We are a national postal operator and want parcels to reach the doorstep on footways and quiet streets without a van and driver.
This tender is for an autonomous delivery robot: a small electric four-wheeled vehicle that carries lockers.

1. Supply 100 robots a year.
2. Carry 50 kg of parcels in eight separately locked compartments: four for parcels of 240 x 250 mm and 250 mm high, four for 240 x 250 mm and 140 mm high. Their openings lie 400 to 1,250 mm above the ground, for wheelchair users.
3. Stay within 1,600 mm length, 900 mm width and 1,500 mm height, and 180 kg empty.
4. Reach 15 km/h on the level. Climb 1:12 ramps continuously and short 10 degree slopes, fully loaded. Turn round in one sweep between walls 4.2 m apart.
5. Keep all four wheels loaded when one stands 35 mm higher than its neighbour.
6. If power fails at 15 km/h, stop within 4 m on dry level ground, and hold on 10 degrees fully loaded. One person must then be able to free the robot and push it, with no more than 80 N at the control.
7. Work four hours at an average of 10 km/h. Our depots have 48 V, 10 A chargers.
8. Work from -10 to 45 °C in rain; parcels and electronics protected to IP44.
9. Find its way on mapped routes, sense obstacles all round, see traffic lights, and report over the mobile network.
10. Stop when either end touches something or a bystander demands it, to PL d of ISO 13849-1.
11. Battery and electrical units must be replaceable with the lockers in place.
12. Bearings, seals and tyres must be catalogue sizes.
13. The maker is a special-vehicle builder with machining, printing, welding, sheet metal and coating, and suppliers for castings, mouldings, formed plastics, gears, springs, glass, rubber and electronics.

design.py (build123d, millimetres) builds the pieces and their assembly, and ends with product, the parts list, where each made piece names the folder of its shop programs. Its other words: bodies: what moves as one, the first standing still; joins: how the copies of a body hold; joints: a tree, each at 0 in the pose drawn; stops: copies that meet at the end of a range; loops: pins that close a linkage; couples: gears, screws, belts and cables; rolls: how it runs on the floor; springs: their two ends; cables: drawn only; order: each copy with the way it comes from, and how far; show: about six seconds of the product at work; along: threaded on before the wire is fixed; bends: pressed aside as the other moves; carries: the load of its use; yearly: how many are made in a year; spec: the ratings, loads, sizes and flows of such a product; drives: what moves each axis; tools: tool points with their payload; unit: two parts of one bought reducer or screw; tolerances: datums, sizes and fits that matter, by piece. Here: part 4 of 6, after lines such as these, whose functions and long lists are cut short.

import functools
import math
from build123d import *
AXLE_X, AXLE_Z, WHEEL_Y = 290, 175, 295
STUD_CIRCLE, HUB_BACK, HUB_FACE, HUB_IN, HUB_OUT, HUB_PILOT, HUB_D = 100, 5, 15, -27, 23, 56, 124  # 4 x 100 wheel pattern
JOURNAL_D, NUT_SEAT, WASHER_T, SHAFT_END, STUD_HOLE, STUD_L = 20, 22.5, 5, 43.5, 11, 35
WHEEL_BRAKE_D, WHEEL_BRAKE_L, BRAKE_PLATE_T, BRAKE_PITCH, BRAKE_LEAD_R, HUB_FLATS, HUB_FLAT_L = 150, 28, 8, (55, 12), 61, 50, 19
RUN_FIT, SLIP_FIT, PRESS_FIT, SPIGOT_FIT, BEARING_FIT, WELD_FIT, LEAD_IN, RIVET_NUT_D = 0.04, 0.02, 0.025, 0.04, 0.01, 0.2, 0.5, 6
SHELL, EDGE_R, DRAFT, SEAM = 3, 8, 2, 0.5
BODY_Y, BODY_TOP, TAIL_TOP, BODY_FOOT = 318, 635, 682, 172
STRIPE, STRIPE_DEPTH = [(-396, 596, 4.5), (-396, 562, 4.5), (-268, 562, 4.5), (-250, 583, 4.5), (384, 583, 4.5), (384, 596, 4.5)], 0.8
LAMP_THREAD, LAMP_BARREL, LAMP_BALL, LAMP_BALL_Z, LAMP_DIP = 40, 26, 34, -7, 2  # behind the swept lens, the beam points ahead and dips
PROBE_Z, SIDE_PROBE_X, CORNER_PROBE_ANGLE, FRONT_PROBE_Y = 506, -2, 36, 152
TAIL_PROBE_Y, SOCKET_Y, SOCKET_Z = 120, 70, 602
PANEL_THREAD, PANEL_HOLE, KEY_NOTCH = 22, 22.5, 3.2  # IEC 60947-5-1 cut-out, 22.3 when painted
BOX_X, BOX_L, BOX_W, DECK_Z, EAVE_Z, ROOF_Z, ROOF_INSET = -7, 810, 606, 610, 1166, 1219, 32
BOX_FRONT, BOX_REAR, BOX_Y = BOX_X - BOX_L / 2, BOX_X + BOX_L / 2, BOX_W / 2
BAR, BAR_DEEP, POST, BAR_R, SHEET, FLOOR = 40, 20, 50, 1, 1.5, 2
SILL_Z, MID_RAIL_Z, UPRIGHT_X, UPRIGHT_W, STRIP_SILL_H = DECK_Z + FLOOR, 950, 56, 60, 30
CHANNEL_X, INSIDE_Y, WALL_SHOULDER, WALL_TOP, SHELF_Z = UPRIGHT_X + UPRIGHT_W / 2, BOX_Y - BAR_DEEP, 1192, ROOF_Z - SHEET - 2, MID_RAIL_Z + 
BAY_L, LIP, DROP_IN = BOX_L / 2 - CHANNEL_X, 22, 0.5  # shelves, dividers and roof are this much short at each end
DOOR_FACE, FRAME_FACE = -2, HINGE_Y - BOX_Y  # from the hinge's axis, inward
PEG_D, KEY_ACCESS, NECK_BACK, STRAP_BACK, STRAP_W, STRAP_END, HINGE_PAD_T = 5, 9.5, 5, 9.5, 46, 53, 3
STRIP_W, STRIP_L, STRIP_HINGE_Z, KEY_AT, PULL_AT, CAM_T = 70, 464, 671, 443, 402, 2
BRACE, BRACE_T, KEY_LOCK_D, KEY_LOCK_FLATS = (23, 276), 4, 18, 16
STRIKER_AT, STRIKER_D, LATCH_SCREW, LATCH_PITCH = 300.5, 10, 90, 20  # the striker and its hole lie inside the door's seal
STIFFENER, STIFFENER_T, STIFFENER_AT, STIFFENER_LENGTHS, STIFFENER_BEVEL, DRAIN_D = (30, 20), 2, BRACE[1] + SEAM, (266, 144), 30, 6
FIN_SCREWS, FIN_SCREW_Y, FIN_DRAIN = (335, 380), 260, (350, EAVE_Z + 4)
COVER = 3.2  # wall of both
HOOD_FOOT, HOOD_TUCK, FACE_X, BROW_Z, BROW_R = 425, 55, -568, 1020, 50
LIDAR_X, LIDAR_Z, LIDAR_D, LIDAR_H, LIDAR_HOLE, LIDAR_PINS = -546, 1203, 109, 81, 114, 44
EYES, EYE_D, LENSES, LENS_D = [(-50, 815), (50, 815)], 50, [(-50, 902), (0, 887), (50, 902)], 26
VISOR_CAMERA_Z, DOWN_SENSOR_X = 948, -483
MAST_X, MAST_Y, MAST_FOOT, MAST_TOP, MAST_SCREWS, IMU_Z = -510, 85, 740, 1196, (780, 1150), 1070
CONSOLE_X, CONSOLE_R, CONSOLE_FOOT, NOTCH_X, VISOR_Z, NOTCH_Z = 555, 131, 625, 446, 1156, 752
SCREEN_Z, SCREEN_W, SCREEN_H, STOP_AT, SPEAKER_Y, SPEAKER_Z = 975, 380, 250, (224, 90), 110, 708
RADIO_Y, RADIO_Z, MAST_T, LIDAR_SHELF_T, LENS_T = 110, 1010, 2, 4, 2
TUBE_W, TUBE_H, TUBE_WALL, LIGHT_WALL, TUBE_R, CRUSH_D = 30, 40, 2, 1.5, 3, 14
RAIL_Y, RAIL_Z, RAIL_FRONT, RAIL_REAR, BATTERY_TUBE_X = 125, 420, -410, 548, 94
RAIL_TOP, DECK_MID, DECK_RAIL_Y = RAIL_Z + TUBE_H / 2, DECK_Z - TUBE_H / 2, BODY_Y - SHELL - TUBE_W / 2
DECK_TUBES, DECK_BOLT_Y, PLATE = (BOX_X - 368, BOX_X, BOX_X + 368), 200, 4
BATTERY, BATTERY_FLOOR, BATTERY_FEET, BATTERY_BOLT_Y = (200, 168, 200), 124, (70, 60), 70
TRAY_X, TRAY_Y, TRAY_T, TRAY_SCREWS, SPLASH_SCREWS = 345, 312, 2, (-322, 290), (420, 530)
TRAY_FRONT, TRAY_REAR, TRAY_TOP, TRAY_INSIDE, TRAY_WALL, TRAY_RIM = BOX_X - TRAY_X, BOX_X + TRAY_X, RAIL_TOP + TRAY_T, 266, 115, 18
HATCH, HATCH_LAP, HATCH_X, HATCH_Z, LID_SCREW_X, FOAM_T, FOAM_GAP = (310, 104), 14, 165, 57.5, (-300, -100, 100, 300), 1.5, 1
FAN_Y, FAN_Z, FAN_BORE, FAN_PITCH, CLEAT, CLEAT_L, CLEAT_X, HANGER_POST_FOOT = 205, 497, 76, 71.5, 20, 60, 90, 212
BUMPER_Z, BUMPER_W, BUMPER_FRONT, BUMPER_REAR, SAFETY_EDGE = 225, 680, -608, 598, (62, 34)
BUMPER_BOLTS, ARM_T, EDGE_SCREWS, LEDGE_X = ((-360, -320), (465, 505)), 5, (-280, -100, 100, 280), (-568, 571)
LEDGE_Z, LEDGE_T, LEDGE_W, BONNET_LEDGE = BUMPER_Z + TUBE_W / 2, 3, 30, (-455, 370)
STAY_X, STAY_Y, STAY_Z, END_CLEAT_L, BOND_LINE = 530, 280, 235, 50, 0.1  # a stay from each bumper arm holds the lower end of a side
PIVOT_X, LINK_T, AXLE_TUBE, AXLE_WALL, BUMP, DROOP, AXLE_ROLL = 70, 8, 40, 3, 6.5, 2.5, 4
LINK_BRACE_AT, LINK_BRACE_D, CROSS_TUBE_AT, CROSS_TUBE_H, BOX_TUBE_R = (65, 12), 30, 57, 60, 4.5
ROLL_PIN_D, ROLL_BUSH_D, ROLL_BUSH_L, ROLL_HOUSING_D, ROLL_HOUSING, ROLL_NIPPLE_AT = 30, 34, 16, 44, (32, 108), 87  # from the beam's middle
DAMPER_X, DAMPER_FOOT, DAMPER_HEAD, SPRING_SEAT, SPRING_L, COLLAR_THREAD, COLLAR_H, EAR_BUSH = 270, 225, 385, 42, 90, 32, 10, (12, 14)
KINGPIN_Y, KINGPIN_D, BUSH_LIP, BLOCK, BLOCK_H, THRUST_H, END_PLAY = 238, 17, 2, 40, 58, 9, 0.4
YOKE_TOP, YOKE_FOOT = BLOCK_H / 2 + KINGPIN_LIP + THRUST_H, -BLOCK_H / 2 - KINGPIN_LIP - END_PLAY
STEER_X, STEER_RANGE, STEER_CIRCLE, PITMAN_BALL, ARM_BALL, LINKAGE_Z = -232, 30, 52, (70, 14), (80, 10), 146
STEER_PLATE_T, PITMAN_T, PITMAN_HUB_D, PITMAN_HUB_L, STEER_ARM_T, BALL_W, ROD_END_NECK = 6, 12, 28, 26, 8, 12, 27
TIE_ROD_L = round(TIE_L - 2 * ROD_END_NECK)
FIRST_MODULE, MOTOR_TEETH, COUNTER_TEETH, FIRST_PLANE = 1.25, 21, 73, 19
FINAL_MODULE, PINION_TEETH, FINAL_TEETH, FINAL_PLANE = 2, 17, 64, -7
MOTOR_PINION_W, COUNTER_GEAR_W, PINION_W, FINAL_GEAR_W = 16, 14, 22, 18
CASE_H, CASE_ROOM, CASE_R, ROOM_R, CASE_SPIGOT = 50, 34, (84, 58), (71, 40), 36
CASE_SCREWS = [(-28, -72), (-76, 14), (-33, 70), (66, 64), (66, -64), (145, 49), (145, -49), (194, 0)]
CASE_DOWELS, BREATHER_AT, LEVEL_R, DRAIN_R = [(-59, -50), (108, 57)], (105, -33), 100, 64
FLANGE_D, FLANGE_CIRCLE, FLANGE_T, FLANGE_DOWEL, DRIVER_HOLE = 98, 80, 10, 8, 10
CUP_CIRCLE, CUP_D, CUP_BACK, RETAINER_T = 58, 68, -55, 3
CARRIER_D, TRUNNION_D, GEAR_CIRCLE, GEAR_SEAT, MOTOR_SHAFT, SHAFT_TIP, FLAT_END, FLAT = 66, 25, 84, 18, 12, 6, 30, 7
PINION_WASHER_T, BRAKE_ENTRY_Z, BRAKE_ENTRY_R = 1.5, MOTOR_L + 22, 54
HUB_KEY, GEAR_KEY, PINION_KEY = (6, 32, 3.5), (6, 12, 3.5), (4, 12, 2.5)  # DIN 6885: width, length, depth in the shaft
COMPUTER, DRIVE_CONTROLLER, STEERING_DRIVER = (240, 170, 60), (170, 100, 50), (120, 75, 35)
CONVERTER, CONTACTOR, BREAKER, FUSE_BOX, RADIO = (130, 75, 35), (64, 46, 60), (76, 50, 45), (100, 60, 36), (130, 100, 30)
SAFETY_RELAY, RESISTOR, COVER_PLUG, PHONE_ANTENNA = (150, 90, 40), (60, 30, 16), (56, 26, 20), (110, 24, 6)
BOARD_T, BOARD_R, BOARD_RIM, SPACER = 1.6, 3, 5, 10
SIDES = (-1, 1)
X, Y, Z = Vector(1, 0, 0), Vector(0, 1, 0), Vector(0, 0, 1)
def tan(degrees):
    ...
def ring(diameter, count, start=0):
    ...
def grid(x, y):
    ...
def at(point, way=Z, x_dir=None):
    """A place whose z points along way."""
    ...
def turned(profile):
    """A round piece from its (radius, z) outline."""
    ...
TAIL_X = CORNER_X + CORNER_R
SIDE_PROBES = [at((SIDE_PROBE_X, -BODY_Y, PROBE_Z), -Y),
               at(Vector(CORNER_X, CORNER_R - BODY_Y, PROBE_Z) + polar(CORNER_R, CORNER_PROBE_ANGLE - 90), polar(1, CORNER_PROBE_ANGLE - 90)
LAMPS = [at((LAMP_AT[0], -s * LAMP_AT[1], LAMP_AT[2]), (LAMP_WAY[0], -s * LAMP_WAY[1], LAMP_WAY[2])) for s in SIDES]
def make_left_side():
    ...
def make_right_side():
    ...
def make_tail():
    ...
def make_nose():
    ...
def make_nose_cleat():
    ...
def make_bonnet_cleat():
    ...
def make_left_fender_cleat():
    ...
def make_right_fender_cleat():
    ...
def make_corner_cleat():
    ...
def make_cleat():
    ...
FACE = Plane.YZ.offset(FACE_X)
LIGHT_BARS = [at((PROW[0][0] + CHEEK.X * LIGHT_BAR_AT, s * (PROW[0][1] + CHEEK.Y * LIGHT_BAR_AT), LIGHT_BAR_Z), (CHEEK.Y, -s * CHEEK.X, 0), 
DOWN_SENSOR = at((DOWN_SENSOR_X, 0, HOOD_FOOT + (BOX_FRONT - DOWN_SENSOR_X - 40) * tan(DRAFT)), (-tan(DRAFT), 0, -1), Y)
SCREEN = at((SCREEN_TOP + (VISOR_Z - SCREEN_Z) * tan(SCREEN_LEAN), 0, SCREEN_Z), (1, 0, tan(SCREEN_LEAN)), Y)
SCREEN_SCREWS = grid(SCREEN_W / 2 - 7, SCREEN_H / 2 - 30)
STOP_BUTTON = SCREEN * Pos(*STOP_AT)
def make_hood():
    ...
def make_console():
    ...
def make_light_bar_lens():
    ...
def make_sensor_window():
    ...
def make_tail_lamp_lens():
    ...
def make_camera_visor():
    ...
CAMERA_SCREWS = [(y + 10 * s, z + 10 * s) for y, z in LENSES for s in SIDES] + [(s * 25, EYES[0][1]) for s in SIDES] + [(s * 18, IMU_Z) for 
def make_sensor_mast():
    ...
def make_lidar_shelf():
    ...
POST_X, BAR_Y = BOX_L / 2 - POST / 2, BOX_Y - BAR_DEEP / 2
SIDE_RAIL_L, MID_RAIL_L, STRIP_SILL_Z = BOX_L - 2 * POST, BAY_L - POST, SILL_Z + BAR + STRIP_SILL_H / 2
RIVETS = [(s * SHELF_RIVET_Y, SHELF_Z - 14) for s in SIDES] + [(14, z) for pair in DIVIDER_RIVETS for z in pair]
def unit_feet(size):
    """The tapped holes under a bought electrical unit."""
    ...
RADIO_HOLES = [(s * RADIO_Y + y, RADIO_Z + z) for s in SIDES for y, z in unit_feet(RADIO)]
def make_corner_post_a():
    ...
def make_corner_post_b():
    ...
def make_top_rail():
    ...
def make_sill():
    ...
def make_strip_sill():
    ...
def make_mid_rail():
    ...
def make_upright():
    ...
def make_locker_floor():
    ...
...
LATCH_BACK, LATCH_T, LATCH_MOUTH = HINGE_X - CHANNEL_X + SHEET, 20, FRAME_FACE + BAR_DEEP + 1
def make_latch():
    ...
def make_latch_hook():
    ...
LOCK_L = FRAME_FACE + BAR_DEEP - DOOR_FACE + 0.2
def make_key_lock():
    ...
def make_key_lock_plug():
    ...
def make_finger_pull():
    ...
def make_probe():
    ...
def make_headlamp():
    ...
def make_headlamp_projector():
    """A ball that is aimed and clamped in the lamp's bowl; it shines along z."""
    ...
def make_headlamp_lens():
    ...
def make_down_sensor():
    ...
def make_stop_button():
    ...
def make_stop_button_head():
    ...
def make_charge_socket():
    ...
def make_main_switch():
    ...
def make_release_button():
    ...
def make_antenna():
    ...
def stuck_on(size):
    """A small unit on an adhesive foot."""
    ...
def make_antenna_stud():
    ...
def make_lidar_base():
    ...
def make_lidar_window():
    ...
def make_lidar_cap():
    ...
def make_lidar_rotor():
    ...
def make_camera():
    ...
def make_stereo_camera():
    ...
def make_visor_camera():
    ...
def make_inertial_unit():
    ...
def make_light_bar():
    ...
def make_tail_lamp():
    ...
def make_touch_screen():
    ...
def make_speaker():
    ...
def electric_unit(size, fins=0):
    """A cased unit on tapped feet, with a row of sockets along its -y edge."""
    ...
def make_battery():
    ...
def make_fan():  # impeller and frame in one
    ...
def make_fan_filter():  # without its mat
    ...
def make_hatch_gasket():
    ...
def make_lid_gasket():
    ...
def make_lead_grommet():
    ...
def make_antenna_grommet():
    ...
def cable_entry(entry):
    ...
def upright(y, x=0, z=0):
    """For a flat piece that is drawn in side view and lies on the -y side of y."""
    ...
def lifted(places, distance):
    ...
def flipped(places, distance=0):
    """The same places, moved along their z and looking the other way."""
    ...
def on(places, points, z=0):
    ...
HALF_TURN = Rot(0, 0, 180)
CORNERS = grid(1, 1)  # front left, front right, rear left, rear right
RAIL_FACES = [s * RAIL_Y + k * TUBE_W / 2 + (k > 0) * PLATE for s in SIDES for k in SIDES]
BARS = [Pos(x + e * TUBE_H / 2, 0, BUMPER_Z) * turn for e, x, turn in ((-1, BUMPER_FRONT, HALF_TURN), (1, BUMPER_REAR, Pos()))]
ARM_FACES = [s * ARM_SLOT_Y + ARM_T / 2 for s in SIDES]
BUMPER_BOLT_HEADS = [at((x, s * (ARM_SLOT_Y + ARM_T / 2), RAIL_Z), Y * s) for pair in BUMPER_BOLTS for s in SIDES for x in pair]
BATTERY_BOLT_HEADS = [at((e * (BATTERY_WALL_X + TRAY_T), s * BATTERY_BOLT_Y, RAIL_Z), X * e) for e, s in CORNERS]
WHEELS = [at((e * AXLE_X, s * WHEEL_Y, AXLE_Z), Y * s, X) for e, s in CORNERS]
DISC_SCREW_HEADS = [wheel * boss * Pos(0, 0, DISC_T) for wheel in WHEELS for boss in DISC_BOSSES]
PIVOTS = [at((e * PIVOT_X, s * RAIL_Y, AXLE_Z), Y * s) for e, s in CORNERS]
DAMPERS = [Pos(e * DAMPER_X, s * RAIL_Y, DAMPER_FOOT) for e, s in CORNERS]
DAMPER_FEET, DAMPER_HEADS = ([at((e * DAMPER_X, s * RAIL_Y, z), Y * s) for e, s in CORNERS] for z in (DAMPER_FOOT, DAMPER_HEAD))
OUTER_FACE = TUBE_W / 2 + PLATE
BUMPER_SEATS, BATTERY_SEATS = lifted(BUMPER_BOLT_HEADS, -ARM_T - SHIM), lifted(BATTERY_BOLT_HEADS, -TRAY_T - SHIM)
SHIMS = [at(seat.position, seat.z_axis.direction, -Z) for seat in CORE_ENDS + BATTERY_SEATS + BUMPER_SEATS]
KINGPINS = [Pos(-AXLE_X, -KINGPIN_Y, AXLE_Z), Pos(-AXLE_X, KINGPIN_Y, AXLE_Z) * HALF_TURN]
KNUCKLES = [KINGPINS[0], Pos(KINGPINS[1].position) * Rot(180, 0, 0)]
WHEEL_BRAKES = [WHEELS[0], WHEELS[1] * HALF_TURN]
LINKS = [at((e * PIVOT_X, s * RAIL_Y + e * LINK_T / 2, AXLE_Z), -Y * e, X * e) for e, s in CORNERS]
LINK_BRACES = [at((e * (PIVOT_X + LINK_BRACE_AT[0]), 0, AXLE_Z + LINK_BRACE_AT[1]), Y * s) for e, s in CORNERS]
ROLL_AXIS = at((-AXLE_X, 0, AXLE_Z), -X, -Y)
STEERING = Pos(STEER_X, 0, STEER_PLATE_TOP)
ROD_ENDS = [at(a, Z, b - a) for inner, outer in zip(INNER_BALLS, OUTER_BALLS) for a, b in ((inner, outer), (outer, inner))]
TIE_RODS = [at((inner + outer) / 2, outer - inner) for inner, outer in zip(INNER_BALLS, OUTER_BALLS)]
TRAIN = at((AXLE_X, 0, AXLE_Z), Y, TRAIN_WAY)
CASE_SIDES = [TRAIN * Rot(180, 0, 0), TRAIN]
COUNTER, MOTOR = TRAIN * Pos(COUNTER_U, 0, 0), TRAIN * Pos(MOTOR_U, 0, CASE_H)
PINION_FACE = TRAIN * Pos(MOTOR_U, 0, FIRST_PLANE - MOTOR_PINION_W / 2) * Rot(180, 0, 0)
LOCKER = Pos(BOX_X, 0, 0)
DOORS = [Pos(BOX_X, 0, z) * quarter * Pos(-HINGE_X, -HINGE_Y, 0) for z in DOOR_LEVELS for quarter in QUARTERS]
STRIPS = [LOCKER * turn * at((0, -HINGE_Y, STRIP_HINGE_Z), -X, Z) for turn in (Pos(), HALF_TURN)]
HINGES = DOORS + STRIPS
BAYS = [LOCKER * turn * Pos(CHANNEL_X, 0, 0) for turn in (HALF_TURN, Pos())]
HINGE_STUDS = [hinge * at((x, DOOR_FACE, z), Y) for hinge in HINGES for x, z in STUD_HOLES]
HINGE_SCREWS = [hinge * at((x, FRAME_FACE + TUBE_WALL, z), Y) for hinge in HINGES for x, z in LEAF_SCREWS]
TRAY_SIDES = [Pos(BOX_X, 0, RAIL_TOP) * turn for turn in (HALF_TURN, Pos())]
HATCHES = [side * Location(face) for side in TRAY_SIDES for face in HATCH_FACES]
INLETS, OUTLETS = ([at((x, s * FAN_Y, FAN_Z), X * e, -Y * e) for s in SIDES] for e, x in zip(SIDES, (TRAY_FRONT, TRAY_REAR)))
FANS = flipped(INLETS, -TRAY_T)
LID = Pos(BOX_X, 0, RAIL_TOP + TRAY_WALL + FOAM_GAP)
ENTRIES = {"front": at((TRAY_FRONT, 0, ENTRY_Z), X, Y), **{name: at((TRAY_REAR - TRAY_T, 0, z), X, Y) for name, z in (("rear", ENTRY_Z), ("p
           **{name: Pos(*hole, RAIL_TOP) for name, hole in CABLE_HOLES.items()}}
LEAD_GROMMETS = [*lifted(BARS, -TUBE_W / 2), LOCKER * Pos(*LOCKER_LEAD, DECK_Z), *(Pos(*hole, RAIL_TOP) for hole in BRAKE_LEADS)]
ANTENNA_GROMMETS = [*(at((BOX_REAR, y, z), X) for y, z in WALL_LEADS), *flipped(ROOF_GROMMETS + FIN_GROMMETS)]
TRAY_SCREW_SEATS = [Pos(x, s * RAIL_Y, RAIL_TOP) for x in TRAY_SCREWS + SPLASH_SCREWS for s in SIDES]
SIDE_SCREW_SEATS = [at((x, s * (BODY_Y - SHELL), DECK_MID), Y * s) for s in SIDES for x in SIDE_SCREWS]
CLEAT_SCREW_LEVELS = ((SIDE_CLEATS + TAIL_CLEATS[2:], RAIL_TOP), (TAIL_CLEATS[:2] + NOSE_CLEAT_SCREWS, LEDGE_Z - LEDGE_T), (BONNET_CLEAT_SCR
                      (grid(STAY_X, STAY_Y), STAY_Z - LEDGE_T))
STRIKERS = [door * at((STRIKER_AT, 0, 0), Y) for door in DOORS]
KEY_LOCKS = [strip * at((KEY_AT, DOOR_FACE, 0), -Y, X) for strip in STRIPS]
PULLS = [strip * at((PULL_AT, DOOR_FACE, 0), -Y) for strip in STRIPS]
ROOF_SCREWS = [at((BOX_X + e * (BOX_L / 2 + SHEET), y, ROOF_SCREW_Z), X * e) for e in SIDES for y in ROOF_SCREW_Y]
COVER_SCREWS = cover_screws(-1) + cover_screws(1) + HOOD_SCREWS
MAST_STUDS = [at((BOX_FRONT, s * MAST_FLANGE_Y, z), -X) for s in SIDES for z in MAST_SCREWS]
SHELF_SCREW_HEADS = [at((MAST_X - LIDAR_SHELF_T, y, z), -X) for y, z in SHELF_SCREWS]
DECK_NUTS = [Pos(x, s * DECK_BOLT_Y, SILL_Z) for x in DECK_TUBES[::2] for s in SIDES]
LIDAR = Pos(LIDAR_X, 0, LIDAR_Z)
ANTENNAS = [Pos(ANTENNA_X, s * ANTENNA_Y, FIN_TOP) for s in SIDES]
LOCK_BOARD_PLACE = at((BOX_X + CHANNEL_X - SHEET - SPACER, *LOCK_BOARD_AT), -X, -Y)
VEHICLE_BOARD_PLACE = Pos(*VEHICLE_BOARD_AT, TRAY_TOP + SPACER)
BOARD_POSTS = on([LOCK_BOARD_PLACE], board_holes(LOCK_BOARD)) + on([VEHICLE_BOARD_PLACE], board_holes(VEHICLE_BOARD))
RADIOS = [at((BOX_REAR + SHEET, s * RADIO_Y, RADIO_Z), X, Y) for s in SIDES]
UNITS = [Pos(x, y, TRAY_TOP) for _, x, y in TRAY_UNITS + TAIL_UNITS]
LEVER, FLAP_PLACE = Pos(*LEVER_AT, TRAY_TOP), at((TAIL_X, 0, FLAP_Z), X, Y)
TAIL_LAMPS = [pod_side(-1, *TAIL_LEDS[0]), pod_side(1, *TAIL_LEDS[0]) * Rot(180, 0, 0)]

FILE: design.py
FRONT_PROBES = [at((FACE_X, s * FRONT_PROBE_Y, PROBE_Z), -X) for s in SIDES]
RIGHT_PROBES = [at((p.position.X, -p.position.Y, PROBE_Z), (p.z_axis.direction.X, -p.z_axis.direction.Y, 0)) for p in SIDE_PROBES]
PROBES = FRONT_PROBES + SIDE_PROBES + RIGHT_PROBES + [at((TAIL_X, s * TAIL_PROBE_Y, PROBE_Z), X) for s in SIDES]
CORNER_SAG = 0.85  # a flat nut in the body's round corner
CHARGE_SOCKET, RELEASE_BUTTON, MAIN_SWITCH = (at((TAIL_X, k * SOCKET_Y, SOCKET_Z), X, Y) for k in (-1, 0, 1))
PROJECTORS = [at((lamp * Pos(0, 0, LAMP_BALL_Z)).position, (-1, 0, -tan(LAMP_DIP))) for lamp in LAMPS]
SPEAKER = at((CONSOLE_X - COVER, SPEAKER_Y, SPEAKER_Z), -X)
PHONE_PLACE = at((BOX_REAR + 80, 0, ROOF_Z - 80 * tan(DRAFT)), (-tan(DRAFT), 0, -1), Y) * Pos(0, 0, COVER)
COVER_PLUGS = {"hood": at((FACE_X + COVER, 0, 620), X, Y), "console": at((CONSOLE_X - COVER, -40, 690), -X, Y), "nose": at((LEDGE_X[0] + 2, 0, LEDGE_Z + 15), X, Y),
               "tail": at((TAIL_X - SHELL, 152, 565), -X, Z), **{f"{hand} side": at((400, s * (BODY_Y - SHELL), 515), -Y * s, Z) for s, hand in zip(SIDES, ("left", "right"))}}
VISOR = at((FACE_X, 0, VISOR_CAMERA_Z), -X, -Y)


def on_mast(y, z):
    return at((MAST_X, y, z), -X, -Y)


def copies(piece, places):
    return [place * piece for place in places]


if __name__ == "__main__":
    assembly = Compound(children=[
        *copies(make_main_rail(), [Pos(0, s * RAIL_Y, RAIL_Z) for s in SIDES]),  # Main rail
        *copies(make_end_cross_tube(), [Pos(x, 0, RAIL_Z) for x in (RAIL_FRONT + TUBE_W / 2, RAIL_REAR - TUBE_W / 2)]),  # End cross tube
        *copies(make_battery_cross_tube(), [Pos(e * BATTERY_TUBE_X, 0, RAIL_Z) for e in SIDES]),  # Battery cross tube
        *copies(make_crush_sleeve(), BUMPER_SEATS + BATTERY_SEATS),  # Crush sleeve
        *copies(make_deck_post(), [Pos(x, s * RAIL_Y, RAIL_TOP) for x in DECK_TUBES[::2] for s in SIDES]),  # Deck post
        *copies(make_deck_cross_tube(), [Pos(x, 0, DECK_MID) for x in DECK_TUBES]),  # Deck cross tube
        *copies(make_deck_rail(), [Pos(0, -DECK_RAIL_Y, DECK_MID), Pos(0, DECK_RAIL_Y, DECK_MID) * Rot(180, 0, 0)]),  # Deck rail
        *copies(make_pivot_hanger(), [upright(y) for y in RAIL_FACES]),  # Pivot hanger
        *copies(make_hanger_post(), [Pos(e * PIVOT_X, s * RAIL_Y, HANGER_POST_FOOT) for e, s in CORNERS]),  # Hanger post
        *copies(make_damper_lug(), [upright(y, e * DAMPER_X, DAMPER_HEAD) for e in SIDES for y in RAIL_FACES]),  # Damper lug
        *copies(make_rivet_nut(), TRAY_SCREW_SEATS + SIDE_SCREW_SEATS),  # Frame nut

        *copies(make_front_bumper_arm(), [upright(y) for y in ARM_FACES]),  # Front bumper arm
        *copies(make_rear_bumper_arm(), [upright(y) for y in ARM_FACES]),  # Rear bumper arm
        *copies(make_bumper_bar(), BARS),  # Bumper bar
        *copies(make_nose_ledge(), [Pos(LEDGE_X[0], 0, LEDGE_Z - LEDGE_T), Pos(BONNET_LEDGE[0], 0, BONNET_LEDGE[1] - LEDGE_T) * HALF_TURN]),  # Nose ledge
        Pos(LEDGE_X[1], 0, LEDGE_Z - LEDGE_T) * make_tail_ledge(),  # Tail ledge-1
        *copies(make_fender_stay(), [Pos(e * STAY_X, 0, STAY_Z - LEDGE_T) * turn for e in SIDES for turn in (HALF_TURN, Pos())]),  # Fender stay
        *copies(make_safety_edge(), [bar * Pos(TUBE_H / 2, 0, 0) for bar in BARS]),  # Safety edge
        *copies(button_screw(5, 10), [bar * at((TUBE_H / 2 - TUBE_WALL, y, 0), -X) for bar in BARS for y in EDGE_SCREWS]),  # Edge screw
        *copies(make_bar_cap(), [bar * at((0, s * (BUMPER_W / 2 - 3), 0), Y * s, X) for bar in BARS for s in SIDES]),  # Bar cap
        *copies(cap_screw(8, 50), BUMPER_BOLT_HEADS),  # Bumper bolt
        *copies(lock_nut(8), flipped(BUMPER_SEATS, -TUBE_W)),  # Bumper nut

        *copies(make_front_swing_link(), LINKS[:2]),  # Front swing link
        *copies(make_swing_link(), LINKS[2:]),  # Swing link
        *copies(make_link_brace(), LINK_BRACES[::2]),  # Link brace
        *copies(cap_screw(10, 30), lifted(LINK_BRACES, LINK_INSIDE + LINK_T)),  # Brace bolt
        *copies(make_pivot_sleeve(), PIVOTS),  # Pivot sleeve
        *copies(washer(16.05, 30, 2 * PIVOT_HALF, -PIVOT_HALF), PIVOTS),  # Pivot bush
        *copies(turned(PIVOT_CORE), PIVOTS),  # Pivot bush core
        *copies(make_shim(), SHIMS),  # Shim
        *copies(cap_screw(10, 50), lifted(PIVOTS, OUTER_FACE)),  # Pivot bolt
        *copies(lock_nut(10), flipped(PIVOTS, -OUTER_FACE)),  # Pivot nut
        *copies(make_damper_body(), DAMPERS),  # Damper body
        *copies(make_damper_rod(), DAMPERS),  # Damper rod
        *copies(make_coil_spring(), lifted(DAMPERS, SPRING_SEAT)),  # Coil spring
        *copies(make_spring_collar(), lifted(DAMPERS, SPRING_SEAT) + lifted(DAMPERS, SPRING_SEAT - COLLAR_H)),  # Spring collar
        *copies(washer(*EAR_BUSH, LINK_T, -LINK_T / 2), DAMPER_FEET),  # Damper bush
        *copies(make_damper_sleeve(), DAMPER_FEET),  # Damper sleeve
        *copies(cap_screw(8, 50), lifted(DAMPER_HEADS, OUTER_FACE)),  # Damper head bolt
        *copies(lock_nut(8), flipped(DAMPER_HEADS, -OUTER_FACE)),  # Damper head nut
        *copies(cap_screw(8, 30), lifted(DAMPER_FEET, CLEVIS)),  # Damper foot bolt
        *copies(lock_nut(8), flipped(DAMPER_FEET, -CLEVIS)),  # Damper foot nut

        Pos(-AXLE_X - CROSS_TUBE_AT, 0, AXLE_Z) * make_swing_cross_tube(),  # Swing cross tube-1
        ROLL_AXIS * make_roll_housing(),  # Roll housing-1
        *copies(make_roll_bush(), flipped([ROLL_AXIS], ROLL_HOUSING[0]) + lifted([ROLL_AXIS], ROLL_HOUSING[1])),  # Roll bush
        ROLL_AXIS * make_roll_pin(),  # Roll pin-1
        *copies(washer(13, 37, 3), lifted([ROLL_AXIS], ROLL_PIN_END)),  # Roll washer
        *copies(cap_screw(12, 25), lifted([ROLL_AXIS], ROLL_PIN_END + 3)),  # Roll screw
        Pos(-AXLE_X, 0, AXLE_Z) * make_front_beam(),  # Front beam-1
        Pos(STEER_X, 0, STEER_PLATE_TOP - STEER_PLATE_T) * make_steering_plate(),  # Steering plate-1
        *copies(make_yoke(), KINGPINS),  # Yoke
        *copies(make_kingpin(), KINGPINS),  # Kingpin
        *copies(washer(13, 24, 2.5), flipped(KINGPINS, YOKE_FOOT - YOKE_LEG)),  # Kingpin washer
        *copies(lock_nut(12), flipped(KINGPINS, YOKE_FOOT - YOKE_LEG - 2.5)),  # Kingpin nut
        *copies(make_knuckle_block(), KNUCKLES),  # Knuckle block
        *copies(make_grease_nipple(), [knuckle * at((-BLOCK / 2, 0, 0), -X) for knuckle in KNUCKLES] + [ROLL_AXIS * at(((ROLL_HOUSING_D - WELD_FIT) / 2, 0, ROLL_NIPPLE_AT), X)]),  # Grease nipple
        *copies(make_spindle(), WHEELS[:2]),  # Spindle
        *copies(make_brake_plate(), lifted(WHEEL_BRAKES, SPINDLE_ROOT)),  # Brake plate
        *copies(make_wheel_brake(), WHEEL_BRAKES),  # Wheel brake
        *copies(make_wheel_brake_disc(), WHEEL_BRAKES),  # Wheel brake disc
        *copies(cap_screw(6, 16), flipped(on(WHEEL_BRAKES, grid(*BRAKE_PITCH)), SPINDLE_ROOT)),  # Brake screw
        *copies(make_steering_arm(), [Pos(-AXLE_X, -KINGPIN_Y, LINKAGE_Z), Pos(-AXLE_X, KINGPIN_Y, LINKAGE_Z + STEER_ARM_T) * Rot(180, 0, 0)]),  # Steering arm
        *copies(turned(KINGPIN_BUSH), lifted(KINGPINS, BLOCK_H / 2) + flipped(KINGPINS, -BLOCK_H / 2)),  # Kingpin bush
        *copies(washer(KINGPIN_D + 0.2, 30, THRUST_H / 2), lifted(KINGPINS, YOKE_TOP - THRUST_H)),  # Thrust bearing lower race
        *copies(washer(KINGPIN_D, 30, THRUST_H / 2), lifted(KINGPINS, YOKE_TOP - THRUST_H / 2)),  # Thrust bearing upper race
        *copies(make_front_hub(), WHEELS[:2]),  # Front hub
        *copies(bearing_ring(6004, False), lifted(WHEELS[:2], HUB_IN) + lifted(WHEELS[:2], HUB_OUT - 12)),  # Hub bearing inner ring
        *copies(bearing_ring(6004, True), lifted(WHEELS[:2], HUB_IN) + lifted(WHEELS[:2], HUB_OUT - 12)),  # Hub bearing outer ring
        *copies(make_hub_spacer(), WHEELS[:2]),  # Hub spacer
        *copies(make_hub_washer(), lifted(WHEELS, HUB_OUT)),  # Hub washer
        *copies(lock_nut(12), lifted(WHEELS, HUB_OUT + WASHER_T)),  # Hub nut
        STEERING * make_steering_reducer(),  # Steering reducer-1
        STEERING * make_steering_motor(),  # Steering motor-1
        STEERING * make_steering_encoder(),  # Steering encoder-1
        STEERING * make_steering_shaft(),  # Steering shaft-1
        *copies(cap_screw(5, 14), flipped(on([STEERING], ring(STEER_CIRCLE, 4, 45)), -STEER_PLATE_T)),  # Reducer screw
        STEERING * Pos(0, 0, STEER_DROP + STEER_KEY_AT) * parallel_key(STEER_KEY, STEER_SHAFT),  # Steering key-1
        STEERING * Pos(0, 0, STEER_DROP) * make_pitman_arm(),  # Pitman arm-1
        STEERING * Pos(0, 0, STEER_DROP) * make_pitman_hub(),  # Pitman hub-1
        *copies(washer(6.4, 18, 1.6), flipped([STEERING], STEER_DROP)),  # Pitman washer
        *copies(cap_screw(6, 12), flipped([STEERING], STEER_DROP - 1.6)),  # Pitman screw
        *copies(make_tie_rod(), TIE_RODS),  # Tie rod
        *copies(make_rod_end(), ROD_ENDS),  # Rod end
        *copies(make_rod_end_ball(), ROD_ENDS),  # Rod end ball
        *copies(nut(8, 4), [tie * at((0, 0, s * TIE_ROD_L / 2), Z * s) for tie in TIE_RODS for s in SIDES]),  # Jam nut
        *copies(cap_screw(8, 20), flipped(ROD_ENDS, -BALL_W / 2)),  # Rod end bolt

        TRAIN * make_left_gear_case(),  # Left gear case-1
        TRAIN * make_right_gear_case(),  # Right gear case-1
        *copies(pin(6, 20), on([TRAIN], CASE_DOWELS, -10)),  # Case dowel
        *copies(cap_screw(6, 60), flipped(on([TRAIN], CASE_SCREWS), -CASE_H)),  # Case screw
        *copies(make_breather(), flipped(on([TRAIN], [BREATHER_AT]), -CASE_H)),  # Breather
        *copies(make_drain_plug(), flipped(on([TRAIN], [DRAIN_AT]), -CASE_H)),  # Drain plug
        *copies(make_drain_plug(), flipped(on([TRAIN], [LEVEL_AT]), -CASE_H)),  # Level plug
        *copies(make_axle_flange(), lifted(CASE_SIDES, CASE_H)),  # Axle flange
        *copies(cap_screw(8, 25), on(CASE_SIDES, FLANGE_SCREWS, CASE_H + FLANGE_T)),  # Flange screw
        *copies(pin(FLANGE_DOWEL, 20), on(CASE_SIDES, FLANGE_DOWELS, CASE_H - 10)),  # Flange dowel
        *copies(washer(JOURNAL_D, 30.2, 7), lifted(CASE_SIDES, CASE_H - 3)),  # Shaft seal
        *copies(make_axle_tube(), WHEELS[2:]),  # Axle tube
        *copies(make_bearing_cup(), WHEELS[2:]),  # Bearing cup
        *copies(bearing_ring(6005, False), lifted(CASE_SIDES, CASE_ROOM)),  # Differential bearing inner ring
        *copies(bearing_ring(6005, True), lifted(CASE_SIDES, CASE_ROOM)),  # Differential bearing outer ring
        *copies(bearing_ring(6202, False), [COUNTER * Pos(0, 0, z) for z in (-CASE_ROOM - 11, CASE_ROOM)]),  # Countershaft bearing inner ring
        *copies(bearing_ring(6202, True), [COUNTER * Pos(0, 0, z) for z in (-CASE_ROOM - 11, CASE_ROOM)]),  # Countershaft bearing outer ring
        TRAIN * make_differential(),  # Differential-1
        *copies(make_side_gear(), [at((AXLE_X, 0, AXLE_Z), Y * s, X) for s in SIDES]),  # Side gear
        TRAIN * Pos(0, 0, FINAL_PLANE) * make_final_gear(),  # Final gear-1
        *copies(cap_screw(6, 25), on([TRAIN], ring(GEAR_CIRCLE, 6), FINAL_PLANE + FINAL_GEAR_W / 2)),  # Gear screw
        COUNTER * make_countershaft(),  # Countershaft-1
        COUNTER * Pos(0, 0, FIRST_PLANE) * parallel_key(GEAR_KEY, GEAR_SEAT),  # Gear key-1
        COUNTER * Pos(0, 0, FIRST_PLANE) * make_counter_gear(),  # Counter gear-1
        COUNTER * make_gear_spacer(),  # Gear spacer-1
        MOTOR * make_motor_housing(),  # Drive motor housing-1
        MOTOR * make_motor_stator(),  # Drive motor stator-1
        MOTOR * make_motor_rotor(),  # Drive motor rotor-1
        MOTOR * make_brake(),  # Brake-1
        MOTOR * make_brake_disc(),  # Brake disc-1
        MOTOR * make_motor_encoder(),  # Drive encoder-1
        MOTOR * Pos(0, 0, FIRST_PLANE - CASE_H) * parallel_key(PINION_KEY, MOTOR_SHAFT),  # Pinion key-1
        MOTOR * Pos(0, 0, FIRST_PLANE - CASE_H) * make_motor_pinion(),  # Motor pinion-1
        PINION_FACE * washer(4.3, 16, PINION_WASHER_T),  # Pinion washer-1
        PINION_FACE * Pos(0, 0, PINION_WASHER_T) * cap_screw(4, 10),  # Pinion screw-1
        *copies(cap_screw(6, 20), on([TRAIN], MOTOR_SCREWS, CASE_H + 10)),  # Motor screw
        *copies(make_half_shaft(), WHEELS[2:]),  # Half shaft
        *copies(bearing_ring(6204, False), lifted(WHEELS[2:], HUB_IN - 14)),  # Wheel bearing inner ring
        *copies(bearing_ring(6204, True), lifted(WHEELS[2:], HUB_IN - 14)),  # Wheel bearing outer ring
        *copies(make_bearing_retainer(), lifted(WHEELS[2:], HUB_IN)),  # Bearing retainer
        *copies(cap_screw(5, 10), on(WHEELS[2:], ring(CUP_CIRCLE, 3), HUB_IN + RETAINER_T)),  # Retainer screw
        *copies(parallel_key(HUB_KEY, JOURNAL_D), WHEELS[2:]),  # Hub key
        *copies(make_rear_hub(), WHEELS[2:]),  # Rear hub

        *copies(make_wheel_stud(), on(WHEELS, ring(STUD_CIRCLE, 4, 45), HUB_BACK)),  # Wheel stud
        *copies(make_rim(), WHEELS),  # Rim
        *copies(make_tyre(), WHEELS),  # Tyre
        *copies(lock_nut(10), on(WHEELS, ring(STUD_CIRCLE, 4, 45), HUB_FACE + 10)),  # Wheel nut
        *copies(make_wheel_disc(), [wheel * DISC_PLACE for wheel in WHEELS]),  # Wheel disc
        *copies(button_screw(4, 10), DISC_SCREW_HEADS),  # Disc screw

        Pos() * make_battery_tray(),  # Battery tray-1
        *copies(make_battery_hanger(), [at((e * BATTERY_WALL_X, 0, 0), X * e, Y * e) for e in SIDES]),  # Battery hanger
        *copies(make_battery_side(), [turn * upright(-BATTERY_HALF) for turn in (Pos(), HALF_TURN)]),  # Battery side
        Pos(0, 0, BATTERY_FLOOR) * make_battery(),  # Battery-1
        *copies(button_screw(6, 12), [at((x, y, BATTERY_FLOOR - TRAY_T), -Z) for x, y in grid(*BATTERY_FEET)]),  # Battery screw
        *copies(cap_screw(8, 45), BATTERY_BOLT_HEADS),  # Battery tray bolt
        *copies(nut(8, 6.5, across=14), flipped(BATTERY_SEATS, -TUBE_W)),  # Battery tray nut
        Pos(0, 0, RAIL_TOP) * make_electronics_tray(),  # Electronics tray-1
        *copies(make_tray_side(), TRAY_SIDES),  # Tray side
        *copies(clinch_nut(4), [seat for k in (0, 1) for seat in flipped(on(HATCHES[2 * k:2 * k + 2], HATCH_SCREWS) + on([TRAY_SIDES[k]], RIM_NUTS, TRAY_WALL), -TRAY_T)]),  # Tray nut
        *copies(clinch_nut(4), flipped(on(OUTLETS, FAN_HOLES), -TRAY_T)),  # Filter nut
        *copies(make_hatch_gasket(), HATCHES),  # Hatch gasket
        *copies(make_tray_hatch(), lifted(HATCHES, FOAM_GAP)),  # Tray hatch
        *copies(button_screw(4, 8), on(HATCHES, HATCH_SCREWS, FOAM_GAP + TRAY_T)),  # Hatch screw
        LID * Pos(0, 0, -FOAM_T) * make_lid_gasket(),  # Lid gasket-1
        LID * make_tray_lid(),  # Tray lid-1
        *copies(button_screw(4, 8), on([LID], LID_SCREWS, SHEET)),  # Lid screw
        Pos(0, 0, RAIL_TOP) * make_splash_plate(),  # Splash plate-1
        *copies(button_screw(4, 12), lifted(TRAY_SCREW_SEATS, TRAY_T)),  # Tray screw
        UNITS[0] * electric_unit(COMPUTER, 14),  # Computer-1
        UNITS[1] * electric_unit(DRIVE_CONTROLLER, 7),  # Drive controller-1
        UNITS[2] * electric_unit(STEERING_DRIVER, 4),  # Steering driver-1
        *copies(electric_unit(CONVERTER, 5), UNITS[3:5]),  # Converter
        UNITS[5] * electric_unit(CONTACTOR),  # Contactor-1
        UNITS[6] * electric_unit(SAFETY_RELAY),  # Safety relay-1
        UNITS[7] * electric_unit(RESISTOR),  # Precharge resistor-1
        UNITS[8] * electric_unit(BREAKER),  # Breaker-1
        UNITS[9] * electric_unit(FUSE_BOX),  # Fuse box-1
        LEVER * make_release_base(),  # Release lever base-1
        LEVER * make_release_lever(),  # Release lever-1
        *copies(make_fan(), FANS),  # Fan
        *copies(make_fan_filter(), INLETS + OUTLETS),  # Fan filter
        *copies(button_screw(4, 12), on(INLETS + OUTLETS, FAN_HOLES, 2)),  # Fan screw
        *copies(button_screw(4, 8), [at((x, y, RAIL_TOP), -Z) for x, y in TRAY_UNIT_HOLES + TAIL_UNIT_HOLES + LEVER_HOLES]),  # Unit screw
        ENTRIES["front"] * cable_entry("front"),  # Front grommet-1
        ENTRIES["rear"] * cable_entry("rear"),  # Rear grommet-1
        ENTRIES["power"] * cable_entry("power"),  # Power grommet-1
        ENTRIES["battery"] * cable_entry("battery"),  # Battery grommet-1
        ENTRIES["steering"] * cable_entry("steering"),  # Steering grommet-1
        ENTRIES["drive"] * cable_entry("drive"),  # Drive grommet-1
        *copies(make_lead_grommet(), LEAD_GROMMETS),  # Lead grommet
        *copies(make_antenna_grommet(), ANTENNA_GROMMETS),  # Antenna grommet
        VEHICLE_BOARD_PLACE * make_vehicle_board(),  # Vehicle board-1

        LOCK_BOARD_PLACE * make_lock_board(),  # Lock board-1
        *copies(nut(3, SPACER), lifted(BOARD_POSTS, -SPACER)),  # Board spacer
        *copies(button_screw(3, 6), lifted(BOARD_POSTS, BOARD_T)),  # Board screw
        *copies(button_screw(3, 6), flipped(BOARD_POSTS[:4], -SPACER - SHEET) + flipped(BOARD_POSTS[4:], -SPACER - TRAY_T)),  # Spacer screw

        *copies(make_corner_post_a(), [LOCKER * turn * Pos(-POST_X, -BAR_Y, 0) for turn in (Pos(), HALF_TURN)]),  # Corner post A
        *copies(make_corner_post_b(), [LOCKER * turn * Pos(POST_X, -BAR_Y, 0) for turn in (Pos(), HALF_TURN)]),  # Corner post B
        *copies(make_sill(), [LOCKER * turn * Pos(0, -BAR_Y, SILL_Z + BAR / 2) for turn in (Pos(), HALF_TURN)]),  # Sill
        *copies(make_strip_sill(), [LOCKER * turn * Pos(0, -BAR_Y, STRIP_SILL_Z) for turn in (Pos(), HALF_TURN)]),  # Strip sill
        *copies(make_top_rail(), [LOCKER * Pos(0, s * BAR_Y, EAVE_Z - BAR / 2) for s in SIDES]),  # Top rail
        *copies(make_upright(), [LOCKER * Pos(e * UPRIGHT_X, s * BAR_Y, 0) * Rot(0, 0, 90 - 90 * e) for e, s in CORNERS]),  # Upright
        *copies(make_mid_rail(), [LOCKER * Pos(e * (CHANNEL_X + MID_RAIL_L / 2), s * BAR_Y, MID_RAIL_Z) for e, s in CORNERS]),  # Mid rail
        Pos(BOX_X, 0, DECK_Z) * make_locker_floor(),  # Locker floor-1
        *copies(make_centre_wall(), [bay * at((-SHEET, 0, 0), X, Y) for bay in BAYS]),  # Centre wall
        Pos(BOX_FRONT, 0, 0) * HALF_TURN * make_front_wall(),  # Front wall-1
        Pos(BOX_REAR, 0, 0) * make_rear_wall(),  # Rear wall-1
        *copies(make_shelf(), BAYS),  # Shelf
        *copies(make_lower_divider(), BAYS),  # Lower divider
        *copies(make_upper_divider(), BAYS),  # Upper divider
        *copies(rivet(2 * SHEET + DROP_IN), [bay * at((x + SHEET, y, z), X) for bay in BAYS for x in (DROP_IN, BAY_L) for y, z in RIVETS]),  # Rivet
        *copies(clinch_nut(6), DECK_NUTS),  # Floor nut
        *copies(cap_screw(6, 10), flipped(DECK_NUTS, -FLOOR - LIGHT_WALL)),  # Locker bolt
        LOCKER * make_roof(),  # Roof-1
        *copies(clinch_nut(4), flipped(ROOF_SCREWS, -2 * SHEET - DROP_IN)),  # Roof nut
        *copies(button_screw(4, 6), ROOF_SCREWS),  # Roof screw
        Pos() * make_left_fin(),  # Left fin-1
        Pos() * make_right_fin(),  # Right fin-1
        *copies(tapping_screw(13), [at((x, s * FIN_SCREW_Y, ROOF_Z - SHEET), -Z) for s in SIDES for x in FIN_SCREWS]),  # Fin screw
        *copies(washer(8, 9, 12, -12), ANTENNAS),  # Fin insert
        *copies(make_antenna_stud(), ANTENNAS),  # Antenna stud
        *copies(make_antenna(), lifted(ANTENNAS, 8)),  # Antenna

        *copies(make_lower_door(), DOORS[:4]),  # Lower door
        *copies(make_upper_door(), DOORS[4:]),  # Upper door
        *copies(make_lower_gasket(), [door * upright(DOOR_BACK) for door in DOORS[:4]]),  # Lower gasket
        *copies(make_upper_gasket(), [door * upright(DOOR_BACK) for door in DOORS[4:]]),  # Upper gasket
        *copies(make_strip_gasket(), [strip * upright(DOOR_BACK) for strip in STRIPS]),  # Strip gasket
        *copies(make_service_strip(), STRIPS),  # Service strip
        *copies(make_door_brace(), [hinge * upright(BRACE_BACK) for hinge in HINGES]),  # Door brace
        *copies(make_lower_stiffener(), [door * Pos(STIFFENER_AT, DOOR_BACK, 0) for door in DOORS[:4]]),  # Lower stiffener
        *copies(make_upper_stiffener(), [door * Pos(STIFFENER_AT, DOOR_BACK, 0) for door in DOORS[4:]]),  # Upper stiffener
        *copies(make_hinge_fixed_leaf(), HINGES),  # Hinge fixed leaf
        *copies(make_hinge_moving_leaf(), HINGES),  # Hinge moving leaf
        *copies(make_hinge_pad(), [hinge * upright(NECK_BACK + HINGE_PAD_T) for hinge in HINGES]),  # Hinge pad
        *copies(cap_screw(5, 8), HINGE_SCREWS),  # Hinge screw
        *copies(pin(4, 18), HINGE_STUDS),  # Hinge stud
        *copies(lock_nut(4), lifted(HINGE_STUDS, STRAP_BACK - DOOR_FACE)),  # Hinge nut
        *copies(pin(5, 12), lifted(STRIKERS, DOOR_FACE)),  # Striker stud
        *copies(make_striker(), STRIKERS),  # Striker
        *copies(make_latch(), DOORS),  # Latch
        *copies(make_latch_hook(), DOORS),  # Latch hook
        *copies(button_screw(4, 8), [door * at((LATCH_BACK - SHEET, LATCH_SCREW, s * LATCH_PITCH), -X) for door in DOORS for s in SIDES]),  # Latch screw
        *copies(make_key_lock(), KEY_LOCKS),  # Key lock
        *copies(make_key_lock_plug(), KEY_LOCKS),  # Key lock plug
        *copies(nut(KEY_LOCK_D, 3, across=22), flipped(KEY_LOCKS, -SHEET)),  # Key lock nut
        *copies(make_lock_cam(), flipped(KEY_LOCKS, -LOCK_L)),  # Lock cam
        *copies(button_screw(4, 8), flipped(KEY_LOCKS, -LOCK_L - CAM_T)),  # Cam screw
        *copies(make_finger_pull(), PULLS),  # Finger pull
        *copies(button_screw(4, 8), flipped(PULLS, -SHEET)),  # Pull screw

        Pos() * make_sensor_mast(),  # Sensor mast-1
        *copies(pin(5, 12), MAST_STUDS),  # Mast stud
        *copies(lock_nut(5), lifted(MAST_STUDS, SHEET + MAST_T)),  # Mast nut
        *copies(clinch_nut(5), flipped(SHELF_SCREW_HEADS, -LIDAR_SHELF_T - MAST_T)),  # Lidar shelf nut
        *copies(button_screw(5, 10), SHELF_SCREW_HEADS),  # Lidar shelf screw
        LIDAR * make_lidar_shelf(),  # Lidar shelf-1
        LIDAR * Pos(0, LIDAR_PINS, -LIDAR_SHELF_T) * pin(4, 10),  # Lidar dowel-1
        LIDAR * make_lidar_base(),  # Lidar base-1
        LIDAR * make_lidar_window(),  # Lidar window-1
        LIDAR * make_lidar_cap(),  # Lidar cap-1
        LIDAR * make_lidar_rotor(),  # Lidar rotor-1
        LIDAR * washer(LIDAR_D + 0.05, LIDAR_HOLE + 3, 10, 5),  # Lidar seal-1
        *copies(cap_screw(6.35, 12.7), flipped([LIDAR], -LIDAR_SHELF_T)),  # Lidar screw
        *copies(make_camera(), [on_mast(y, z) for y, z in LENSES]),  # Camera
        on_mast(0, EYES[0][1]) * make_stereo_camera(),  # Stereo camera-1
        on_mast(0, IMU_Z) * make_inertial_unit(),  # Inertial unit-1
        *copies(button_screw(3, 8), [at((MAST_X + MAST_T, y, z), X) for y, z in CAMERA_SCREWS]),  # Camera screw
        Pos() * make_hood(),  # Hood-1
        Location(FACE.offset(COVER)) * make_sensor_window(),  # Sensor window-1
        VISOR * make_camera_visor(),  # Camera visor-1
        VISOR * make_visor_camera(),  # Visor camera-1
        *copies(make_light_bar_lens(), LIGHT_BARS),  # Light bar lens
        *copies(make_light_bar(), flipped(LIGHT_BARS, -COVER)),  # Light bar
        DOWN_SENSOR * make_down_sensor(),  # Ground sensor-1
        RADIOS[0] * electric_unit(RADIO),  # Router-1
        RADIOS[1] * electric_unit(RADIO),  # Satellite receiver-1
        *copies(button_screw(4, 8), [at((BOX_REAR, y, z), -X) for y, z in RADIO_HOLES]),  # Radio screw
        Pos() * make_console(),  # Console-1
        SCREEN * make_touch_screen(),  # Touch screen-1
        *copies(button_screw(4, 8), flipped(on([SCREEN], SCREEN_SCREWS), -COVER)),  # Screen screw
        *copies(make_tail_lamp_lens(), [TAIL_LAMPS[0], TAIL_LAMPS[1] * Pos(0, 0, -LENS_T)]),  # Tail lamp lens
        *copies(make_tail_lamp(), [TAIL_LAMPS[0] * Pos(0, 0, -COVER - 4), TAIL_LAMPS[1] * Pos(0, 0, COVER)]),  # Tail lamp
        SPEAKER * make_speaker(),  # Speaker-1
        PHONE_PLACE * stuck_on(PHONE_ANTENNA),  # Router antenna-1
        STOP_BUTTON * make_stop_button(),  # Emergency stop button-1
        STOP_BUTTON * make_stop_button_head(),  # Emergency stop head-1
        *copies(clinch_nut(4), flipped(COVER_SCREWS, -COVER - SHEET - 0.05)),  # Cover nut
        *copies(button_screw(4, 8), COVER_SCREWS),  # Cover screw

        Pos() * make_nose(),  # Nose-1
        Pos() * make_nose_cleat(),  # Nose cleat-1
        Pos() * make_bonnet_cleat(),  # Bonnet cleat-1
        *copies(make_headlamp(), LAMPS),  # Headlamp
        *copies(make_headlamp_projector(), PROJECTORS),  # Headlamp projector
        *copies(make_headlamp_lens(), LAMPS),  # Headlamp lens
        *copies(nut(LAMP_THREAD, 5, across=46), flipped(LAMPS, -SHELL)),  # Headlamp nut
        Pos() * make_tail(),  # Tail-1
        FLAP_PLACE * make_flap_frame(),  # Tail flap frame-1
        FLAP_PLACE * make_flap(),  # Tail flap-1
        CHARGE_SOCKET * make_charge_socket(),  # Charge socket-1
        MAIN_SWITCH * make_main_switch(),  # Main switch-1
        RELEASE_BUTTON * make_release_button(),  # Brake release button-1
        *copies(nut(PANEL_THREAD, 4, across=27), flipped([DOWN_SENSOR, STOP_BUTTON], -COVER) + flipped([CHARGE_SOCKET, MAIN_SWITCH, RELEASE_BUTTON], -SHELL)),  # Panel nut
        Pos() * make_left_side(),  # Left side-1
        Pos() * make_right_side(),  # Right side-1
        *copies(make_cleat(), [Pos(x, y, TRAY_TOP) for x, y in SIDE_CLEATS] + [Pos(*cleat) * Rot(0, 0, 90) for cleat in TAIL_CLEATS]),  # Cleat
        Pos() * make_left_fender_cleat(),  # Left fender cleat-1
        Pos() * make_right_fender_cleat(),  # Right fender cleat-1
        *copies(make_corner_cleat(), [Pos(), *flipped([Pos()], 2 * STAY_Z + CLEAT)]),  # Corner cleat
        *copies(tapping_screw(16), [at((x, y, z), -Z) for cleats, z in CLEAT_SCREW_LEVELS for x, y, *_ in cleats]),  # Cleat screw
        *copies(washer(4.3, 9, SIDE_WASHER_T), lifted(SIDE_SCREW_SEATS, SHELL - STRIPE_DEPTH)),  # Side washer
        *copies(button_screw(4, 12), lifted(SIDE_SCREW_SEATS, SHELL - STRIPE_DEPTH + SIDE_WASHER_T)),  # Side screw
        *copies(make_probe(), PROBES),  # Ultrasonic probe
        *copies(nut(PANEL_THREAD, 4, across=27), [place * Pos(0, 0, CORNER_SAG * (k in (3, 5))) for k, place in enumerate(flipped(PROBES[:2], -COVER) + flipped(PROBES[2:], -SHELL))]),  # Probe nut
        *copies(stuck_on(COVER_PLUG), COVER_PLUGS.values()),  # Cover plug
    ])


# ---------------------------------------------------------------- pieces

RED, BLACK, WHITE = "#c8141e paint", "#151517 paint", "#f2f2f0 paint"
STEEL, STRONG_STEEL, ALLOY, SHEET_ALLOY = "mild steel S235", "structural steel S355", "aluminium 6063-T6", "aluminium 5052-H32"


def made(material, finish, *names, **more):
    return {name: {"folder": name.lower().replace(" ", "_"), "material": material, "finish": finish, **more} for name in names}


def standard(size, *names):
    return {name: {"bought": size} for name in names}


def locked(size, *names):
    return {name: {"bought": f"{size} with nylon patch", "finish": "zinc flake"} for name in names}


def bought(name, finish, material, grams, *threads):
    return {"bought": name, "finish": finish, "material": material, "grams": grams, **({"threads": [t for row in threads for t in row]} if threads else {})}


def thread(d, pitch, start, end, points=((0, 0),), place=Pos(), male=False):
    return [{"male": male, "d": d, "pitch": pitch, "from": list((place * Pos(x, y, start)).position), "to": list((place * Pos(x, y, end)).position)} for x, y in points]


def cased(name, finish, grams, size, material="aluminium"):
    return bought(name, finish, material, grams, thread(4, 0.7, 0, 9, unit_feet(size)))


def necked(name, finish, material, grams, depth=16):
    return bought(name, finish, material, grams, thread(PANEL_THREAD, 1, 0, -depth, male=True))


DRIVE_MOTOR = "brushless motor 48 V 1000 W 3000 rpm, NEMA 34 face, IP65, with Hall sensors, 2500-line encoder and enclosed spring-applied brake 48 V 1.5 N m with cable release"
# The front pair does four fifths of the braking, so that the lightened rear wheels keep turning: empty, they need a grip of 0.29, and the front ones 0.39
WHEEL_BRAKE = "enclosed spring-applied disc brake 48 V 40 N m, 12 W holding, with cable release (125 N), IP65"
# 12 on the cables to 100 at the grip: with the friction of the cables, 65 N lift all three brakes, and the lever stays past centre until it is pushed back
RELEASE_LEVER = "over-centre release lever for three lined Bowden cables, 600 N, with balance bar and position switch 24 V, IP67"
LOUVRED_FLAP = "louvred access flap with frame and key lock, for a cut-out 180 x 100"
STEERING_SERVO = "servo motor 48 V 100 W with 50:1 planetary reducer and multi-turn absolute encoder, IP65"
DIFFERENTIAL = "bevel differential gearbox, 20 mm D-bores"
DAMPER = "hydraulic coil-over damper, 160 between eyes, with bump stop"
LIDAR_UNIT = "16-line spinning lidar 12 V 9 W, with its brushless motor and encoder, IP67"
LATCH = "solenoid locker latch 12 V 2 A, spring-shut, with hardened hook, door switch, ejector and hand release"
HINGE = "cast stainless strap hinge, back-fixed, with 100 degree stop and captive pin in plastic bushes"
CAM_LOCK = "quarter-turn cam lock M18, with detent and dust cap"
HEADLAMP = "LED eyeball headlamp 12 V 6 W, aimable 30 degrees, IP67"
STOP = "emergency stop button 22 mm, two break contacts 24 V 3 A"
PIVOT_BUSH = "bonded rubber pivot bush 10 x 30 x 28, with chamfered core"
WHEEL = "cast wheel 8 x 2.15, 4 x 100, with tubeless pneumatic tyre 3.00-8"
ROD_END = "sealed male rod end M8"
THRUST_BEARING = "sealed thrust ball bearing 51103"
HUB_BEARING, WHEEL_BEARING = (f"sealed ball bearing {size}-2RS" for size in (6004, 6204))
LIP_SEAL = "self-adhesive EPDM lip seal 8 x 9, 8 N a metre at 1.5 of squeeze"

PIECES = {
    **made(STEEL, BLACK, "Main rail", "End cross tube", "Battery cross tube", "Crush sleeve", "Deck post", "Deck cross tube", "Deck rail", "Damper lug", "Bumper bar", "Nose ledge", "Tail ledge",
           "Hanger post", "Battery tray", "Battery hanger", "Pivot sleeve", "Steering plate", "Knuckle block", "Steering arm", "Brake plate", "Axle flange", "Axle tube", "Bearing cup"),
    **made(STRONG_STEEL, BLACK, "Pivot hanger", "Front bumper arm", "Rear bumper arm", "Swing link", "Front swing link", "Swing cross tube", "Roll housing", "Roll pin", "Front beam",
           "Yoke", "Spindle", "Pitman arm", "Pitman hub"),
    **made(STRONG_STEEL, "zinc steel", "Lock cam"),
    **made(STEEL, "zinc steel", "Hub washer", "Bearing retainer"),
    **made("free-cutting steel 11SMnPb30", "zinc steel", "Tie rod"),
    **made("free-cutting steel 11SMnPb30", "blackened steel", "Hub spacer", "Gear spacer"),
    **made("steel C45", "zinc steel", "Front hub", "Rear hub"),
    **made("alloy steel 42CrMo4", "steel", "Half shaft"),
    **made("case-hardening steel 16MnCr5", "steel", "Kingpin", "Final gear", "Counter gear", "Motor pinion", "Countershaft"),
    **made("spring steel", "#c8141e paint", "Coil spring"),
    **made("stainless steel 303", "stainless steel", "Striker", "Damper sleeve"),
    **made("aluminium 6061-T6", "aluminium", "Left gear case", "Right gear case", "Link brace"),
    **made("aluminium 6061-T6", "aluminium", "Spring collar", threads=thread(COLLAR_THREAD, 1.5, 0, -COLLAR_H)),
    **made("aluminium 6061-T6", BLACK, "Door brace"),
    **made(ALLOY, WHITE, "Corner post A", "Corner post B", "Sill", "Strip sill", "Top rail", "Upright", "Mid rail"),
    **made(SHEET_ALLOY, WHITE, "Locker floor", "Centre wall", "Front wall", "Rear wall", "Shelf", "Lower divider", "Upper divider", "Roof"),
    **made(SHEET_ALLOY, BLACK, "Lower door", "Upper door", "Service strip", "Sensor mast", "Lidar shelf", "Splash plate", "Electronics tray", "Tray side", "Tray hatch", "Tray lid"),
    **made(SHEET_ALLOY, "#cfd2d6 paint", "Wheel disc"),
    **made("ABS", RED, "Left side", "Right side", "Nose", "Tail"),
    **made("ABS", BLACK, "Hood", "Console"),
    **made("ABS", "black plastic", "Cleat", "Nose cleat", "Bonnet cleat"),
    **made("PA12", WHITE, "Left fin", "Right fin"),
    **made("PA12", BLACK, "Camera visor"),
    **made("acrylic", "clear", "Sensor window"),
    **made("acrylic", "#26282c plastic", "Light bar lens"),
    **made("acrylic", "#a3141c plastic", "Tail lamp lens"),
    **made("FR4", "green", "Vehicle board", "Lock board"),
    **made(STEEL, BLACK, "Battery side"),
    **made("stainless steel 304", "stainless steel", "Shim"),
    **made(ALLOY, BLACK, "Lower stiffener", "Upper stiffener"),
    **made(STEEL, BLACK, "Fender stay"),
    **made("ABS", "black plastic", "Left fender cleat", "Right fender cleat", "Corner cleat"),

    **locked("ISO4762 M5x10", "Retainer screw"), **locked("ISO4762 M5x14", "Reducer screw"), **locked("ISO4762 M6x10", "Locker bolt"), **locked("ISO4762 M6x12", "Pitman screw"),
    **locked("ISO4762 M8x25", "Flange screw"), **locked("ISO4762 M4x10", "Pinion screw"), **locked("ISO4762 M6x20", "Motor screw"), **locked("ISO4762 M6x25", "Gear screw"),
    **locked("ISO4762 M6x60", "Case screw"), **locked("ISO4762 M5x8", "Hinge screw"), **locked("ISO4762 M6x16", "Brake screw"), **locked("ISO4762 M10x30", "Brace bolt"),
    **locked("ISO4762 M12x25", "Roll screw"),
    **locked("ISO4762 M8x20", "Rod end bolt"), **standard("ISO4762 M8x30", "Damper foot bolt"), **standard("ISO4762 M8x45", "Battery tray bolt"),
    **standard("ISO4762 M8x50", "Damper head bolt", "Bumper bolt"), **standard("ISO4762 M10x50", "Pivot bolt"),
    **locked("ISO7380 M3x6", "Board screw", "Spacer screw"), **locked("ISO7380 M3x8", "Camera screw"),
    **locked("ISO7380 M4x6", "Roof screw"), **locked("ISO7380 M4x8", "Unit screw", "Cover screw", "Latch screw", "Cam screw", "Pull screw", "Radio screw", "Screen screw", "Hatch screw", "Lid screw"),
    **locked("ISO7380 M4x10", "Disc screw"), **locked("ISO7380 M4x12", "Tray screw", "Side screw", "Fan screw"),
    **locked("ISO7380 M5x10", "Lidar shelf screw", "Edge screw"), **locked("ISO7380 M6x12", "Battery screw"),
    **standard("TAPPING 4.2x13", "Fin screw"), **standard("TAPPING 4.2x16", "Cleat screw"),
    **standard("ISO7040 M8", "Bumper nut", "Damper head nut", "Damper foot nut"),
    **standard("ISO7040 M10", "Pivot nut", "Wheel nut"), **standard("ISO7040 M12", "Kingpin nut", "Hub nut"),
    **standard("ISO10511 M4", "Hinge nut"), **standard("ISO7040 M5", "Mast nut"), **standard("ISO4035 M8", "Jam nut"), **standard("ISO7089 M12", "Kingpin washer"), **standard("NYLON M4", "Side washer"),
    **standard("CLINCH M4", "Roof nut", "Cover nut", "Tray nut", "Filter nut"), **standard("CLINCH M5", "Lidar shelf nut"), **standard("CLINCH M6", "Floor nut"), **standard("STUD M4x18", "Hinge stud"),
    **standard("STUD M5x12", "Striker stud"),  # the striker goes on with thread lock
    **standard("STUD M5x12", "Mast stud"), **standard("INSERT M8x12", "Fin insert"), **standard("RIVET 4x3.5", "Rivet"), **standard("ISO2338 6x20", "Case dowel"), **standard("ISO2338 4x10", "Lidar dowel"),
    **standard("ISO2338 8x20", "Flange dowel"),
    **standard("BEARING 6005", "Differential bearing inner ring", "Differential bearing outer ring"),
    **standard("BEARING 6202", "Countershaft bearing inner ring", "Countershaft bearing outer ring"),
    "Hub bearing inner ring": bought(HUB_BEARING, "steel", "steel", 20),
    "Hub bearing outer ring": bought(HUB_BEARING, "steel", "steel", 49),
    "Wheel bearing inner ring": bought(WHEEL_BEARING, "steel", "steel", 31),
    "Wheel bearing outer ring": bought(WHEEL_BEARING, "steel", "steel", 75),
    "Wheel stud": bought("ribbed press-in wheel stud M10 x 35, 10.9", "zinc flake", "steel", 28, thread(10, 1.5, 9, STUD_L, male=True)),
    "Battery tray nut": bought("hexagon weld nut DIN 929 M8", BLACK, "steel", 5, thread(8, 1.25, 0, 6.5)),
    "Roll bush": bought("flanged wrapped bronze bush 30 x 34 x 16, with grease pockets", "bronze", "phosphor bronze", 35),
    "Kingpin bush": bought("flanged bronze bush 16 x 22 x 20", "bronze", "phosphor bronze", 38),
    "Roll washer": bought("large washer ISO 7093 M12", "zinc steel", "steel", 22),
    "Headlamp nut": bought("lock nut M40 x 1.5", "black plastic", "PA6", 4, thread(LAMP_THREAD, 1.5, 0, 5)),
    "Pitman washer": bought("large washer ISO 7093 M6", "zinc steel", "steel", 3),
    "Pinion washer": bought("shaft end washer 4.3 x 16 x 1.5", "steel", "steel", 2),
    "Steering key": bought("parallel key DIN 6885 5 x 5 x 22", "steel", "steel", 4),
    "Gear key": bought("parallel key DIN 6885 6 x 6 x 12", "steel", "steel", 3),
    "Pinion key": bought("parallel key DIN 6885 4 x 4 x 12", "steel", "steel", 1.5),
    "Hub key": bought("parallel key DIN 6885 6 x 6 x 32", "steel", "steel", 9),
